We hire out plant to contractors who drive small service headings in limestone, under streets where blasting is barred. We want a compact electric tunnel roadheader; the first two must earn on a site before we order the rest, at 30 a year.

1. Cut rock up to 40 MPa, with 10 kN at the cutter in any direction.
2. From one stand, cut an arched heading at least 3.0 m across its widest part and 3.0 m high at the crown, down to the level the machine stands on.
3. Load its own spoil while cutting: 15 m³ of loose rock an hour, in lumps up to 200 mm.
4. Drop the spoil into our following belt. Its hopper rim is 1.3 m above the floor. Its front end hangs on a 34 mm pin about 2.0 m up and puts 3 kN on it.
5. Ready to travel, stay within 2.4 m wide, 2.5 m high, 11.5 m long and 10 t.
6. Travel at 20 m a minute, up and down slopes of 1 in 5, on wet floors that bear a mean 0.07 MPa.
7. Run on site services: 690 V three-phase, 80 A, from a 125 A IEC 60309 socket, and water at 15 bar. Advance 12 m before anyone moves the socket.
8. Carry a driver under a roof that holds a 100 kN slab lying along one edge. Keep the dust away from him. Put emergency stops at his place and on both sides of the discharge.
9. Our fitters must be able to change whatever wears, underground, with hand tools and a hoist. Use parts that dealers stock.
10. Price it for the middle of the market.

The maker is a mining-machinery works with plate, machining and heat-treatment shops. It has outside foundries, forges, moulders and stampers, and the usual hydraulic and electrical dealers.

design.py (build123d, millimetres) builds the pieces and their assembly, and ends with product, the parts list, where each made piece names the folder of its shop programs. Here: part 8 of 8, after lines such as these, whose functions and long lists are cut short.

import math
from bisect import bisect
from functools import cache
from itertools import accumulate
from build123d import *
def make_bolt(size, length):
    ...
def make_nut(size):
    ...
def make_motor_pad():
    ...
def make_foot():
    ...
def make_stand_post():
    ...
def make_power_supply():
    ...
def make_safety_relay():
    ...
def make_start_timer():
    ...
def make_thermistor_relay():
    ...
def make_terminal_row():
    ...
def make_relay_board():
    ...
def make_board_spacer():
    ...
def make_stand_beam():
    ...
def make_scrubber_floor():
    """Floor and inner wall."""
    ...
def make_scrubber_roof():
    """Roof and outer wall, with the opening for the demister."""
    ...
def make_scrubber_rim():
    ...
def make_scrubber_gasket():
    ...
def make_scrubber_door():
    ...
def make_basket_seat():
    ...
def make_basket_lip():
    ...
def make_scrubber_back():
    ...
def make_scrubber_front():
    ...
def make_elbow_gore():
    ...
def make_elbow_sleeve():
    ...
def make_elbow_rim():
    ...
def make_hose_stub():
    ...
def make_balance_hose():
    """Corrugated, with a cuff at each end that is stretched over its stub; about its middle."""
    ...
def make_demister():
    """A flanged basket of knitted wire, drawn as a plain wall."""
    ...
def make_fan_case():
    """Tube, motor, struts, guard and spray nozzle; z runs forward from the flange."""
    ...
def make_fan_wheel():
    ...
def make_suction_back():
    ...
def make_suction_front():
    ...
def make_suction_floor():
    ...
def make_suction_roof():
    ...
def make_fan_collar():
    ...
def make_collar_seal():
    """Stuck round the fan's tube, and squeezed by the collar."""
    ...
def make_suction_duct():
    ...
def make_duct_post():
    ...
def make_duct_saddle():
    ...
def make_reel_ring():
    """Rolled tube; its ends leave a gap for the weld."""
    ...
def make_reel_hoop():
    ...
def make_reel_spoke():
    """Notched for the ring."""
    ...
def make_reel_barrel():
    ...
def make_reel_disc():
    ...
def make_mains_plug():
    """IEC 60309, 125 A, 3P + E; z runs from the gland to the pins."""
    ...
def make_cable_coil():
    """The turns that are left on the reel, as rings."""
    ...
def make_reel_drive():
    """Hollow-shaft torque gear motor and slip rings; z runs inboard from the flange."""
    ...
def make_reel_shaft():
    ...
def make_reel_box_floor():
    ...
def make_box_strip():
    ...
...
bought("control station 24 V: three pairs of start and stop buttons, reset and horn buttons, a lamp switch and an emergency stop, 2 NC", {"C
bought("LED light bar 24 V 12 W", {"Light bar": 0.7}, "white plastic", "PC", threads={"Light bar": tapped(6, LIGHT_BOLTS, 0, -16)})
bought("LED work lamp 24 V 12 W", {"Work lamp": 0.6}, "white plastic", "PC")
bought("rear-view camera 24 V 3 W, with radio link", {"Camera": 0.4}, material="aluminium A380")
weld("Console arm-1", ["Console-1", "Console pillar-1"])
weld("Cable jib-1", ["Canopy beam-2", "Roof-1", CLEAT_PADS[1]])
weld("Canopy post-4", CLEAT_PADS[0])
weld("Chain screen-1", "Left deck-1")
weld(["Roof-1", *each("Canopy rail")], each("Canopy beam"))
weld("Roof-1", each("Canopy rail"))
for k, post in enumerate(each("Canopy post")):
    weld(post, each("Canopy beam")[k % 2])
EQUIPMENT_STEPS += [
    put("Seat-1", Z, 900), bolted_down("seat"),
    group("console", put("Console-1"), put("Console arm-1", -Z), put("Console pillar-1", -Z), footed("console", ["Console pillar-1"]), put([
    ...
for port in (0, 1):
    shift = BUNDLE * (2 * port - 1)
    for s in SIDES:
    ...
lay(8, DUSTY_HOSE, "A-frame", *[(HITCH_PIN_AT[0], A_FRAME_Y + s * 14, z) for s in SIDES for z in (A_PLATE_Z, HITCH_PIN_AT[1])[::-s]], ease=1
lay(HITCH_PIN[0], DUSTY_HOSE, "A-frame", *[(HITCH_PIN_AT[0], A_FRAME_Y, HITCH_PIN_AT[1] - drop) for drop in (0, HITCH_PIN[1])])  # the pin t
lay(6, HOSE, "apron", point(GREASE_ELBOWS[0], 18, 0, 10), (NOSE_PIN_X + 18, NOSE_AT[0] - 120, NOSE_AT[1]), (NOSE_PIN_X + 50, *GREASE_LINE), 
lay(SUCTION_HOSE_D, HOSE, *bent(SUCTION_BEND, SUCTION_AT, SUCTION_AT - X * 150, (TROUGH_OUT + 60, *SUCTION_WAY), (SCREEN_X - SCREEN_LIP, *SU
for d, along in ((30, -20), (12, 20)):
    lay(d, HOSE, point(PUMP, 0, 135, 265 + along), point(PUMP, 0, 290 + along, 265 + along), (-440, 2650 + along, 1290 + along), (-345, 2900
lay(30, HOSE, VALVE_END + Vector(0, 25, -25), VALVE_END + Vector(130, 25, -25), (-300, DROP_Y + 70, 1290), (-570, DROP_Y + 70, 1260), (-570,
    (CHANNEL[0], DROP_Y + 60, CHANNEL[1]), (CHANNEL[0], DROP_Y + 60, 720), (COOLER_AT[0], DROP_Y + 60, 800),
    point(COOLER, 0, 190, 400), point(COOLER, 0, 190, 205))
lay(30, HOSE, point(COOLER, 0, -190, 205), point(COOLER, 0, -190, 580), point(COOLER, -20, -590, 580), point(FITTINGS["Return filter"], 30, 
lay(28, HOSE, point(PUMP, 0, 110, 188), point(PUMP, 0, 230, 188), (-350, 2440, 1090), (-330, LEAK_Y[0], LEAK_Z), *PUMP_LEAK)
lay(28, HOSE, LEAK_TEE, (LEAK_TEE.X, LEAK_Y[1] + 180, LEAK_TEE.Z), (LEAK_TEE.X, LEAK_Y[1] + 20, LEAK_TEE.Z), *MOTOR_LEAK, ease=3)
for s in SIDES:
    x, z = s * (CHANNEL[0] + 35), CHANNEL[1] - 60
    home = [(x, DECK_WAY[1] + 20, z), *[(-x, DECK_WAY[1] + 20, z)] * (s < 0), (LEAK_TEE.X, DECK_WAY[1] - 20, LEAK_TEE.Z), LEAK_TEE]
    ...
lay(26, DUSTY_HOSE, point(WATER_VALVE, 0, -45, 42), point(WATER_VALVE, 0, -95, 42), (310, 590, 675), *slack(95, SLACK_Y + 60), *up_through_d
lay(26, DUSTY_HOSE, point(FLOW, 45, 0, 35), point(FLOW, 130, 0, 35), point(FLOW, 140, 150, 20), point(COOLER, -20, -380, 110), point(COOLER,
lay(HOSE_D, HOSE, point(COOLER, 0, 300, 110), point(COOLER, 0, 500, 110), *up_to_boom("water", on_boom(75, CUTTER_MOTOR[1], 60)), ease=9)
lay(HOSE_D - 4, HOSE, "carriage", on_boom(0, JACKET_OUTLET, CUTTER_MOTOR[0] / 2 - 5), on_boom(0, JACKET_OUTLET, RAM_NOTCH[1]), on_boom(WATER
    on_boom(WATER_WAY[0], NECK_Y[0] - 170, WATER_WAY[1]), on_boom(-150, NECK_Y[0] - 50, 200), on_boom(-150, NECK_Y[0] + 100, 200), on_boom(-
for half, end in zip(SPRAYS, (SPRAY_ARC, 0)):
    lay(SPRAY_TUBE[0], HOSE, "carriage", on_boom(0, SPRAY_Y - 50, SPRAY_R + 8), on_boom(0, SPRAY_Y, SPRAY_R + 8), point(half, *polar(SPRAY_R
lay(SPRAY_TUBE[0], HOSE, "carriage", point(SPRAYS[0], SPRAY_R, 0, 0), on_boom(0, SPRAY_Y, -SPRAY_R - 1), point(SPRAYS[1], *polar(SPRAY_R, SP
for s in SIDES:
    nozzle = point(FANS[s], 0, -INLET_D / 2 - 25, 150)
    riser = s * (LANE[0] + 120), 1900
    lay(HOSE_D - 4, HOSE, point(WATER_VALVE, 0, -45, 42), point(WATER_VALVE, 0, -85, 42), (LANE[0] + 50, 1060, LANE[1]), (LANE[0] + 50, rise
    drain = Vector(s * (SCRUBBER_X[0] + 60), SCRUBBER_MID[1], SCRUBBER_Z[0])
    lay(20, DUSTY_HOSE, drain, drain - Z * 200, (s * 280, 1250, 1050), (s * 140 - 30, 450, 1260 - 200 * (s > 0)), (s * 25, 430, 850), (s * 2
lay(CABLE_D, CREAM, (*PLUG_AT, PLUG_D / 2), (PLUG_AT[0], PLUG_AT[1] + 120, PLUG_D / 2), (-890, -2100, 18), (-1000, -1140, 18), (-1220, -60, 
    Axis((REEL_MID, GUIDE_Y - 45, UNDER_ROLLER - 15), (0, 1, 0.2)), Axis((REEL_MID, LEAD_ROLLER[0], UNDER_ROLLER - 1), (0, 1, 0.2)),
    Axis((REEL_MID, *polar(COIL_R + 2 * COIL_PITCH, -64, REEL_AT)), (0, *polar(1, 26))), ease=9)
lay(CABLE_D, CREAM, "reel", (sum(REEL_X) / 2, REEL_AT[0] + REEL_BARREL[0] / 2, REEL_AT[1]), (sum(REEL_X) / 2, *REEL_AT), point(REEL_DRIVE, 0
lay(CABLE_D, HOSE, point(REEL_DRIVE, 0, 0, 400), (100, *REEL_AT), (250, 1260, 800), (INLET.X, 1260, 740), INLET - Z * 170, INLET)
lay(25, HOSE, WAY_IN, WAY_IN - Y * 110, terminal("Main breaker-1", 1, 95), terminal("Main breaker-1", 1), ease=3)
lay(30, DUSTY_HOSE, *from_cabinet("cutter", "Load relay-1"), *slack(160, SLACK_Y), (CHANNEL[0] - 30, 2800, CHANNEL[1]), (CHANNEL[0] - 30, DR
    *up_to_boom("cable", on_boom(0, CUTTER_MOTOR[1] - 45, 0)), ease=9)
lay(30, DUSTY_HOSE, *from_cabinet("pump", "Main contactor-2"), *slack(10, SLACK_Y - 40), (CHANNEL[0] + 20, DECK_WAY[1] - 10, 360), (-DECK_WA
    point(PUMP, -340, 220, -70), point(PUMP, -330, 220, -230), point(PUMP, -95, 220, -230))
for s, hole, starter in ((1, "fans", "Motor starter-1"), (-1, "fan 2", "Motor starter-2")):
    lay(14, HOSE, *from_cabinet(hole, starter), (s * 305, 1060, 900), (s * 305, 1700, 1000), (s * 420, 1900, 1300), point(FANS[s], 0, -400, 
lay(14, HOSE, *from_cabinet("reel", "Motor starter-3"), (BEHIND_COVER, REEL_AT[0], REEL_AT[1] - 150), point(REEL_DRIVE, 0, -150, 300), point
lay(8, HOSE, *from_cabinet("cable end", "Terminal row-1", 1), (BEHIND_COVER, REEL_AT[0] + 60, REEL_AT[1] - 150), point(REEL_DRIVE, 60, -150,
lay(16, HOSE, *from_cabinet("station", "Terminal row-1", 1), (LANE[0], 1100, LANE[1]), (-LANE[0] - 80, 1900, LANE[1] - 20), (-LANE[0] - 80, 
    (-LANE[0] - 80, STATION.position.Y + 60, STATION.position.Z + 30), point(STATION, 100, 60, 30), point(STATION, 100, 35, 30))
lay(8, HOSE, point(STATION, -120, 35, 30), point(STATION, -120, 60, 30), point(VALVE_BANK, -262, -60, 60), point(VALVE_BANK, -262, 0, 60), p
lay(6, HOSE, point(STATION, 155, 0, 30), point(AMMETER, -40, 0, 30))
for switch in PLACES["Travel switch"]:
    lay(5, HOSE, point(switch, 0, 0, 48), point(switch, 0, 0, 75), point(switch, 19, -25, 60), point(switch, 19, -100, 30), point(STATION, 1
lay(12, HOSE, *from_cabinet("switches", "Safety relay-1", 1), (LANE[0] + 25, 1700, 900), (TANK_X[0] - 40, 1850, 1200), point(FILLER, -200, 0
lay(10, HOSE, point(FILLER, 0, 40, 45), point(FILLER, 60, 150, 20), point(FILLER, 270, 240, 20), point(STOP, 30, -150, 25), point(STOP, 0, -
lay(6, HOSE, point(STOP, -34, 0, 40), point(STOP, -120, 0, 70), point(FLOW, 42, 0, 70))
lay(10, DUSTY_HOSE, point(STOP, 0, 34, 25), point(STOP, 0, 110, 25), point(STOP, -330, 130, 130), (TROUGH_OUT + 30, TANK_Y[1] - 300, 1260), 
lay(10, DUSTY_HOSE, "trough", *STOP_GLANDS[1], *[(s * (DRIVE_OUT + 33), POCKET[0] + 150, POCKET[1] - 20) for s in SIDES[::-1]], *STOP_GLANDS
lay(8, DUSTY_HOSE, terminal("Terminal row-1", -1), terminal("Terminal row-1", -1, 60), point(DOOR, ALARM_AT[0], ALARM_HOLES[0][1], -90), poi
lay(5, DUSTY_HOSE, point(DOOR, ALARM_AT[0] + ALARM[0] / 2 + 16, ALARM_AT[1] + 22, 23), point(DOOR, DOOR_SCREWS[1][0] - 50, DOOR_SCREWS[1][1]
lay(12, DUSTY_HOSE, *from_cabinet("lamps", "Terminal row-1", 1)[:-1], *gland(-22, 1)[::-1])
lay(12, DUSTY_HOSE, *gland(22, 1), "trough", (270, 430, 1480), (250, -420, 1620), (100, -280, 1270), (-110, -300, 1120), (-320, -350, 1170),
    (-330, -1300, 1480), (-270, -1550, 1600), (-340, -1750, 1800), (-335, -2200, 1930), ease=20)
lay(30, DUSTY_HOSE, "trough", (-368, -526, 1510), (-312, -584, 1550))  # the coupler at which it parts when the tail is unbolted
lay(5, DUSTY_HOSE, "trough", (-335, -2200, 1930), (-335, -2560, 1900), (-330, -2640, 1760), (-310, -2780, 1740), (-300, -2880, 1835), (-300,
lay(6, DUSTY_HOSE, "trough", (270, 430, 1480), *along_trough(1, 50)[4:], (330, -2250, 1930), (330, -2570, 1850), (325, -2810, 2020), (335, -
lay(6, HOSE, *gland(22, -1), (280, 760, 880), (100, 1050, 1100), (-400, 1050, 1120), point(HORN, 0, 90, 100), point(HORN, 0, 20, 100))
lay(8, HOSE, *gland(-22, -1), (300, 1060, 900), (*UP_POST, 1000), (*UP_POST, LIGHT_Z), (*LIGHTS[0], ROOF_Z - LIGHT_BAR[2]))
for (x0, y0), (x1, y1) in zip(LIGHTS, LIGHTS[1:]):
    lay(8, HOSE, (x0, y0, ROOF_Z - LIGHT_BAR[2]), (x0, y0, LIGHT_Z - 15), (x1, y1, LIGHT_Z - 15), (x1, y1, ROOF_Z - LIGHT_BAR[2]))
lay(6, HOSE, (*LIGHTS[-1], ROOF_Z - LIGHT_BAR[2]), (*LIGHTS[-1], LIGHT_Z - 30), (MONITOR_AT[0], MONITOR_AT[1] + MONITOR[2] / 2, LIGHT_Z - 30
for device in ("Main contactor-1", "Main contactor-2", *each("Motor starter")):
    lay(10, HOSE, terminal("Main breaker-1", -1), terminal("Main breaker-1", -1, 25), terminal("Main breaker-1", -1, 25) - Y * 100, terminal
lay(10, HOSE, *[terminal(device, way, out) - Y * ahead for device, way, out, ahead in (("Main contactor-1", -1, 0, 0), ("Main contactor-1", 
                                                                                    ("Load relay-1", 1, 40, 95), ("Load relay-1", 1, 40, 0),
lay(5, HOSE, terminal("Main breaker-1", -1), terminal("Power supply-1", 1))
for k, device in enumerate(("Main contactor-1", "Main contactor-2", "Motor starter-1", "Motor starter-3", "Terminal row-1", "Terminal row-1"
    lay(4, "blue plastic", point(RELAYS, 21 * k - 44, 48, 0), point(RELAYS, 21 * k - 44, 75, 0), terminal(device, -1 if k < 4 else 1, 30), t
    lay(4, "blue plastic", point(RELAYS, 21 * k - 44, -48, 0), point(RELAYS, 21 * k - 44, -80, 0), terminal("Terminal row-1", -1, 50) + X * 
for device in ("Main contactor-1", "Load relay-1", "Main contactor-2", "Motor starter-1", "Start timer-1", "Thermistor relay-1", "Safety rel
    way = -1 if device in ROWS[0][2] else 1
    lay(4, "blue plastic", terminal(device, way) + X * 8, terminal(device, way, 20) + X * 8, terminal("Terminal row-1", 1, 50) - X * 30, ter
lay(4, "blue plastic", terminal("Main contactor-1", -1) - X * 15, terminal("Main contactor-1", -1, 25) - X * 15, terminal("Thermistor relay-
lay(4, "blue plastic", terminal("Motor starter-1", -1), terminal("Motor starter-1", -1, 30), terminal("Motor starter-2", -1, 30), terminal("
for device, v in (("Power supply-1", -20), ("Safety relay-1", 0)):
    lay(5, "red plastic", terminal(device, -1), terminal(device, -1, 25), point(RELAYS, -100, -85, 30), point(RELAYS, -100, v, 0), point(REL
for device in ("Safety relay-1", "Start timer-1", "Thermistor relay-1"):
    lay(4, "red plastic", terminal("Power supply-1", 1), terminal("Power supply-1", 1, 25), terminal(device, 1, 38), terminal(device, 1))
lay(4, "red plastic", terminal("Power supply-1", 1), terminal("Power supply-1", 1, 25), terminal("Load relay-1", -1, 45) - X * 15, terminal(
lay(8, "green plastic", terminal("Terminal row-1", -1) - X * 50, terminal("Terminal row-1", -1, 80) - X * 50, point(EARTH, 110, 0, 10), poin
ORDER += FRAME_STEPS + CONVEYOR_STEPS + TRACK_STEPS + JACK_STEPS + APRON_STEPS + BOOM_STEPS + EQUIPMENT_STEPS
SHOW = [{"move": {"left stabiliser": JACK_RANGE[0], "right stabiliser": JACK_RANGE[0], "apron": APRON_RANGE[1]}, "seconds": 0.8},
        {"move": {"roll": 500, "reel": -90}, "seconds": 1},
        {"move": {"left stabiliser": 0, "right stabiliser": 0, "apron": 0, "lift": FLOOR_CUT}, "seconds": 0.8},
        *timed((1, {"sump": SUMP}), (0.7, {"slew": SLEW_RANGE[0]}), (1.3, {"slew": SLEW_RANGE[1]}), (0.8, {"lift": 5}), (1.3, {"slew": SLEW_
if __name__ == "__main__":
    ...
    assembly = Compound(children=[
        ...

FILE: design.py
        *[p * piece for piece in [make_power_supply()] for p in PLACES["Power supply"]],  # Power supply
        *[p * piece for piece in [make_safety_relay()] for p in PLACES["Safety relay"]],  # Safety relay
        *[p * piece for piece in [make_start_timer()] for p in PLACES["Start timer"]],  # Start timer
        *[p * piece for piece in [make_thermistor_relay()] for p in PLACES["Thermistor relay"]],  # Thermistor relay

        *[p * piece for piece in [make_terminal_row()] for p in PLACES["Terminal row"]],  # Terminal row
        *[p * piece for piece in [make_board_spacer()] for p in PLACES["Board spacer"]],  # Board spacer
        *[p * piece for piece in [make_relay_board()] for p in PLACES["Relay board"]],  # Relay board
        *[p * piece for piece in [make_bolt(*BOLTS["Board screw"])] for p in PLACES["Board screw"]],  # Board screw
        *[p * piece for piece in [make_bolt(*BOLTS["Pad bolt 25"])] for p in PLACES["Pad bolt 25"]],  # Pad bolt 25
        *[p * piece for piece in [make_foot()] for p in PLACES["Foot"]],  # Foot
        *[p * piece for piece in [make_stand_post()] for p in PLACES["Stand post"]],  # Stand post
        *[p * piece for piece in [make_stand_beam()] for p in PLACES["Stand beam"]],  # Stand beam
        *[p * piece for piece in [make_scrubber_floor()] for p in PLACES["Scrubber floor"]],  # Scrubber floor
        *[p * piece for piece in [make_scrubber_roof()] for p in PLACES["Scrubber roof"]],  # Scrubber roof
        *[p * piece for piece in [make_scrubber_back()] for p in PLACES["Scrubber back"]],  # Scrubber back
        *[p * piece for piece in [make_scrubber_front()] for p in PLACES["Scrubber front"]],  # Scrubber front
        *[p * piece for piece in [make_elbow_gore()] for p in PLACES["Elbow gore"]],  # Elbow gore
        *[p * piece for piece in [make_hose_stub()] for p in PLACES["Hose stub"]],  # Hose stub
        *[p * piece for piece in [make_demister()] for p in PLACES["Demister"]],  # Demister
        *[p * piece for piece in [make_bolt(*BOLTS["Demister bolt"])] for p in PLACES["Demister bolt"]],  # Demister bolt
        *[p * piece for piece in [make_basket_seat()] for p in PLACES["Basket seat"]],  # Basket seat
        *[p * piece for piece in [make_basket_lip()] for p in PLACES["Basket lip"]],  # Basket lip
        *[p * piece for piece in [make_scrubber_rim()] for p in PLACES["Scrubber rim"]],  # Scrubber rim
        *[p * piece for piece in [make_scrubber_gasket()] for p in PLACES["Scrubber gasket"]],  # Scrubber gasket
        *[p * piece for piece in [make_scrubber_door()] for p in PLACES["Scrubber door"]],  # Scrubber door
        *[p * piece for piece in [make_bolt(*BOLTS["Scrubber door bolt"])] for p in PLACES["Scrubber door bolt"]],  # Scrubber door bolt
        *[p * piece for piece in [make_fan_case()] for p in PLACES["Fan case"]],  # Fan case
        *[p * piece for piece in [make_fan_wheel()] for p in PLACES["Fan wheel"]],  # Fan wheel
        *[p * piece for piece in [make_bolt(*BOLTS["Fan bolt"])] for p in PLACES["Fan bolt"]],  # Fan bolt
        *[p * piece for piece in [make_collar_seal()] for p in PLACES["Collar seal"]],  # Collar seal
        *[p * piece for piece in [make_fan_collar()] for p in PLACES["Fan collar"]],  # Fan collar
        *[p * piece for piece in [make_elbow_sleeve()] for p in PLACES["Elbow sleeve"]],  # Elbow sleeve
        *[p * piece for piece in [make_elbow_rim()] for p in PLACES["Elbow rim"]],  # Elbow rim
        *[p * piece for piece in [make_balance_hose()] for p in PLACES["Balance hose"]],  # Balance hose
        *[p * piece for piece in [make_suction_back()] for p in PLACES["Suction back"]],  # Suction back
        *[p * piece for piece in [make_suction_front()] for p in PLACES["Suction front"]],  # Suction front
        *[p * piece for piece in [make_suction_floor()] for p in PLACES["Suction floor"]],  # Suction floor
        *[p * piece for piece in [make_suction_roof()] for p in PLACES["Suction roof"]],  # Suction roof
        *[p * piece for piece in [make_suction_duct()] for p in PLACES["Suction duct"]],  # Suction duct
        *[p * piece for piece in [make_duct_saddle()] for p in PLACES["Duct saddle"]],  # Duct saddle
        *[p * piece for piece in [make_duct_post()] for p in PLACES["Duct post"]],  # Duct post
        *[p * piece for piece in [make_box_leg()] for p in PLACES["Box leg"]],  # Box leg
        *[p * piece for piece in [make_reel_box_floor()] for p in PLACES["Reel box floor"]],  # Reel box floor
        *[p * piece for piece in [make_reel_box_roof()] for p in PLACES["Reel box roof"]],  # Reel box roof
        *[p * piece for piece in [make_box_strip()] for p in PLACES["Box strip"]],  # Box strip
        *[p * piece for piece in [make_bolt(*BOLTS["Bonding screw"])] for p in PLACES["Bonding screw"]],  # Bonding screw
        *[p * piece for piece in [make_reel_plate()] for p in PLACES["Reel plate"]],  # Reel plate
        *[p * piece for piece in [make_reel_box_frame()] for p in PLACES["Reel box frame"]],  # Reel box frame
        *[p * piece for piece in [make_reel_box_cover()] for p in PLACES["Reel box cover"]],  # Reel box cover
        *[p * piece for piece in [make_supply_grommet()] for p in PLACES["Supply grommet"]],  # Supply grommet
        *[p * piece for piece in [make_drive_grommet()] for p in PLACES["Drive grommet"]],  # Drive grommet
        *[p * piece for piece in [make_switch_grommet()] for p in PLACES["Switch grommet"]],  # Switch grommet
        *[p * piece for piece in [make_bolt(*BOLTS["Reel cover screw"])] for p in PLACES["Reel cover screw"]],  # Reel cover screw
        *[p * piece for piece in [make_horn()] for p in PLACES["Horn"]],  # Horn
        *[p * piece for piece in [make_bolt(*BOLTS["Horn screw"])] for p in PLACES["Horn screw"]],  # Horn screw
        *[p * piece for piece in [make_reel_drive()] for p in PLACES["Reel drive"]],  # Reel drive
        *[p * piece for piece in [make_reel_shaft()] for p in PLACES["Reel shaft"]],  # Reel shaft
        *[p * piece for piece in [make_bolt(*BOLTS["Reel drive bolt"])] for p in PLACES["Reel drive bolt"]],  # Reel drive bolt
        *[p * piece for piece in [make_reel_disc()] for p in PLACES["Reel disc"]],  # Reel disc
        *[p * piece for piece in [make_bolt(*BOLTS["Reel bolt"])] for p in PLACES["Reel bolt"]],  # Reel bolt
        *[p * piece for piece in [make_reel_barrel()] for p in PLACES["Reel barrel"]],  # Reel barrel
        *[p * piece for piece in [make_reel_ring()] for p in PLACES["Reel ring"]],  # Reel ring
        *[p * piece for piece in [make_reel_hoop()] for p in PLACES["Reel hoop"]],  # Reel hoop
        *[p * piece for piece in [make_reel_spoke()] for p in PLACES["Reel spoke"]],  # Reel spoke
        *[p * piece for piece in [make_barrel_grommet()] for p in PLACES["Barrel grommet"]],  # Barrel grommet
        *[p * piece for piece in [make_mains_plug()] for p in PLACES["Mains plug"]],  # Mains plug
        *[p * piece for piece in [make_cable_coil()] for p in PLACES["Cable coil"]],  # Cable coil
        *[p * piece for piece in [make_guide_plate()] for p in PLACES["Guide plate"]],  # Guide plate
        *[p * piece for piece in [make_guide_horn()] for p in PLACES["Guide horn"]],  # Guide horn
        *[p * piece for piece in [make_guide_end()] for p in PLACES["Guide end"]],  # Guide end
        *[p * piece for piece in [make_guide_cheek()] for p in PLACES["Guide cheek"]],  # Guide cheek
        *[p * piece for piece in [make_guide_roller()] for p in PLACES["Guide roller"]],  # Guide roller
        *[p * piece for piece in [make_guide_pin()] for p in PLACES["Guide pin"]],  # Guide pin
        *[p * piece for piece in [make_guide_arm()] for p in PLACES["Guide arm"]],  # Guide arm
        *[p * piece for piece in [make_guide_arm_end()] for p in PLACES["Guide arm end"]],  # Guide arm end
        *[p * piece for piece in [make_lashing_eye()] for p in PLACES["Lashing eye"]],  # Lashing eye
        *[p * piece for piece in [make_arm_lug()] for p in PLACES["Arm lug"]],  # Arm lug
        *[p * piece for piece in [make_guide_gusset()] for p in PLACES["Guide gusset"]],  # Guide gusset
        *[p * piece for piece in [make_motor_pad()] for p in PLACES["Motor pad"]],  # Motor pad
        *[p * piece for piece in [make_bolt(*BOLTS["Motor bolt"])] for p in PLACES["Motor bolt"]],  # Motor bolt
        *[p * piece for piece in [make_pump_motor()] for p in PLACES["Pump motor"]],  # Pump motor
        *[p * piece for piece in [make_pump_rotor()] for p in PLACES["Pump rotor"]],  # Pump rotor
        *[p * piece for piece in [make_pump()] for p in PLACES["Pump"]],  # Pump
        *[p * piece for piece in [make_pump_shaft()] for p in PLACES["Pump shaft"]],  # Pump shaft
        *[p * piece for piece in [make_bolt(*BOLTS["Pump bolt"])] for p in PLACES["Pump bolt"]],  # Pump bolt
        *[p * piece for piece in [make_nut(NUTS["Pump nut"])] for p in PLACES["Pump nut"]],  # Pump nut
        *[p * piece for piece in [make_tank_floor()] for p in PLACES["Tank floor"]],  # Tank floor
        *[p * piece for piece in [make_tank_top()] for p in PLACES["Tank top"]],  # Tank top
        *[p * piece for piece in [make_tank_back()] for p in PLACES["Tank back"]],  # Tank back
        *[p * piece for piece in [make_tank_front()] for p in PLACES["Tank front"]],  # Tank front
        *[p * piece for piece in [make_tank_baffle()] for p in PLACES["Tank baffle"]],  # Tank baffle
        *[p * piece for piece in [make_lid_rim()] for p in PLACES["Lid rim"]],  # Lid rim
        *[p * piece for piece in [make_lid_gasket()] for p in PLACES["Lid gasket"]],  # Lid gasket
        *[p * piece for piece in [make_tank_lid()] for p in PLACES["Tank lid"]],  # Tank lid
        *[p * piece for piece in [make_bolt(*BOLTS["Lid bolt"])] for p in PLACES["Lid bolt"]],  # Lid bolt
        *[p * piece for piece in [make_drain_boss()] for p in PLACES["Drain boss"]],  # Drain boss
        *[p * piece for piece in [make_drain_plug()] for p in PLACES["Drain plug"]],  # Drain plug
        *[p * piece for piece in [make_leak_boss()] for p in PLACES["Leak boss"]],  # Leak boss
        *[p * piece for piece in [make_leak_union()] for p in PLACES["Leak union"]],  # Leak union
        *[p * piece for piece in [make_return_filter()] for p in PLACES["Return filter"]],  # Return filter
        *[p * piece for piece in [make_fitting_pad()] for p in PLACES["Fitting pad"]],  # Fitting pad
        *[p * piece for piece in [make_bolt(*BOLTS["Fitting screw"])] for p in PLACES["Fitting screw"]],  # Fitting screw
        *[p * piece for piece in [make_tank_filler()] for p in PLACES["Tank filler"]],  # Tank filler
        *[p * piece for piece in [make_stop_box()] for p in PLACES["Stop box"]],  # Stop box
        *[p * piece for piece in [make_stop_pad()] for p in PLACES["Stop pad"]],  # Stop pad
        *[p * piece for piece in [make_flow_switch()] for p in PLACES["Flow switch"]],  # Flow switch
        *[p * piece for piece in [make_suction_valve()] for p in PLACES["Suction valve"]],  # Suction valve
        *[p * piece for piece in [make_oil_cooler()] for p in PLACES["Oil cooler"]],  # Oil cooler
        *[p * piece for piece in [make_seat()] for p in PLACES["Seat"]],  # Seat
        *[p * piece for piece in [make_console()] for p in PLACES["Console"]],  # Console
        *[p * piece for piece in [make_console_pillar()] for p in PLACES["Console pillar"]],  # Console pillar
        *[p * piece for piece in [make_console_arm()] for p in PLACES["Console arm"]],  # Console arm
        *[p * piece for piece in [make_valve_bank()] for p in PLACES["Valve bank"]],  # Valve bank
        *[p * piece for piece in [make_bolt(*BOLTS["Valve bolt"])] for p in PLACES["Valve bolt"]],  # Valve bolt
        *[p * piece for piece in [make_travel_switch()] for p in PLACES["Travel switch"]],  # Travel switch
        *[p * piece for piece in [make_control_station()] for p in PLACES["Control station"]],  # Control station
        *[p * piece for piece in [make_ammeter()] for p in PLACES["Ammeter"]],  # Ammeter
        *[p * piece for piece in [make_bolt(*BOLTS["Station screw"])] for p in PLACES["Station screw"]],  # Station screw
        *[p * piece for piece in [make_canopy_pad()] for p in PLACES["Canopy pad"]],  # Canopy pad
        *[p * piece for piece in [make_bolt(*BOLTS["Canopy bolt"])] for p in PLACES["Canopy bolt"]],  # Canopy bolt
        *[p * piece for piece in [make_canopy_foot()] for p in PLACES["Canopy foot"]],  # Canopy foot
        *[p * piece for piece in [make_canopy_post()] for p in PLACES["Canopy post"]],  # Canopy post
        *[p * piece for piece in [make_canopy_beam()] for p in PLACES["Canopy beam"]],  # Canopy beam
        *[p * piece for piece in [make_canopy_rail()] for p in PLACES["Canopy rail"]],  # Canopy rail
        *[p * piece for piece in [make_chain_screen()] for p in PLACES["Chain screen"]],  # Chain screen
        *[p * piece for piece in [make_roof()] for p in PLACES["Roof"]],  # Roof
        *[p * piece for piece in [make_light_bar()] for p in PLACES["Light bar"]],  # Light bar
        *[p * piece for piece in [make_monitor()] for p in PLACES["Monitor"]],  # Monitor
        *[p * piece for piece in [make_bolt(*BOLTS["Light screw"])] for p in PLACES["Light screw"]],  # Light screw
        *[p * piece for piece in [make_cable_jib()] for p in PLACES["Cable jib"]],  # Cable jib
        *[p * piece for piece in [make_cable_cleat()] for p in PLACES["Cable cleat"]],  # Cable cleat
        *[p * piece for piece in [make_bolt(*BOLTS["Cleat screw"])] for p in PLACES["Cleat screw"]],  # Cleat screw
        *[p * piece for piece in [make_bolt(*BOLTS["Stop screw"])] for p in PLACES["Stop screw"]],  # Stop screw
        *[p * piece for piece in [make_work_lamp()] for p in PLACES["Work lamp"]],  # Work lamp
        *[p * piece for piece in [make_bolt(*BOLTS["Cap screw"])] for p in PLACES["Cap screw"]],  # Cap screw

        *[p * piece for piece in [make_camera()] for p in PLACES["Camera"]],  # Camera
    ])
    product = {
        "name": "Tunnel roadheader",
        "yearly": 30,
        "pieces": PIECES, "bodies": BODIES, "joins": JOINS, "joints": JOINTS, "loops": LOOPS, "couples": COUPLES, "drives": DRIVES, "order": ORDER, "tolerances": TOLERANCES,
        "rolls": {"along": [0, 1, 0], "wheels": [["left track", "Sprocket-1"], ["right track", "Sprocket-2"]]},
        "digs": [*each("Jack shoe"), *each("Jack leg"), "Apron deck-1", *each("Apron wing"), "Boot-1", *each("Throat rib"), *each("Apron rib"), *each("Apron guard"), *each("Pick"), *each("Pick block"), "Cutter head-1", "Nose cap-1", "Nose bolt-1"],
        "tools": [{"on": "Cutter head-1", "at": list(CUTTER_TIP), "payload_kg": 1000}],  # the payload is the cutting force, 10 kN in any direction
        "carries": [{"on": ["Seat-1"], "newtons": 1200}, {"on": ["Hitch eye-1"], "newtons": 3000}, {"on": ["Middle deck-1"], "newtons": 2000}],
        # 690 V 3~, 71 A: plug, trailing cable, slip rings, 35 mm cable, lockable isolator, 80 A breaker with earth-leakage trip. From the breaker:
        #   cutter motor 32 A and pump motor 32 A, each by a contactor and a 30 mm cable (4 x 16 mm2; the cutter's with thermistor cores);
        #   two fans of 2.6 A and the reel drive, 1.2 A with its brake, each by a motor starter and a 14 mm cable.
        #   Each cable has an earth core, and the cabinet an earth stud. The 50 mm2 trailing cable bears 85 A wound in four layers (202 A x 0.42).
        # 24 V, 10 A: rail power supply, then the relay board's 8 A fuse. Its six relays switch:
        #   cutter coil 0.3 A; pump coil and dump valve 1.5 A; fan coils 0.4 A; reel coil 0.2 A; lamps, camera and its monitor 3 A; horn 1 A.
        #   The reversing alarm, 0.5 A, hangs on the same fuse through the two travel switches, side by side (two cores of the 16 mm cable): it sounds while either track backs.
        #   The four stop buttons (console, tank, and each side of the tail by a 10 mm cable) and the tank's level and temperature switch lie in the safety relay's loop
        #   (12 mm cable), which feeds the first four relays and their buttons (16 mm cable). After a stop or a power cut it stays open until the reset button is pressed,
        #   and that starts nothing.
        #   Pump and fans: stop button, then start button with the contactor's holding contact across it.
        #   Cutter: the start button pulls in the timer, which holds itself, sounds the horn for 8 s and then closes the cutter's relay. In its holding circuit lie the stop
        #   button, the pump contactor's second contact, the overload relay, the load relay, the thermistor relay and the water flow switch (two cores of the 12 mm cable).
        #   The clutch slips at about 62 A; the load relay trips at 55 A after 0.5 s, so a jam puts 29 kJ, or 4 K, into the clutch. Its 4 to 20 mA output drives the ammeter
        #   on the console (two cores of the 16 mm cable).
        #   Reel: on with the pump, so it is live whenever the tracks can move; the cable pulls off against its torque. Its end-of-cable switch (8 mm cable) opens the
        #   pump's holding circuit, and the machine then backs up only while the start button is held.
        # Oil, 180 bar, 140 l/min: tank, pump, valve bank, two hoses to each cylinder and motor, cooler, filter. The track brakes open with the travel pressure.
        #   Cutting takes 120 l/min (conveyor 66, each star 17 from its own section, boom 20), travel 132. The hoses at the driver's stand run in burst sleeves.
        #   Both lines of each travel motor are DN 19, as each is the pressure line one way and the return line the other.
        #   Leak oil, 7 l/min at most, goes from the pump's case and from the six motors by two 19 mm lines straight into the tank, at under 0.2 bar.
        #   Couplings, tees, straps and sleeves are left out
        # Water, 15 bar, about 27 l/min: inlet valve, flow switch (opens under 15), oil cooler, cutter motor's jacket, spray ring; and the scrubbers' nozzles.
        "cables": CABLES,
        "spec": {"grams": 7_800_000, "volts": 690, "watts": 65_000},
        "show": SHOW,
    }
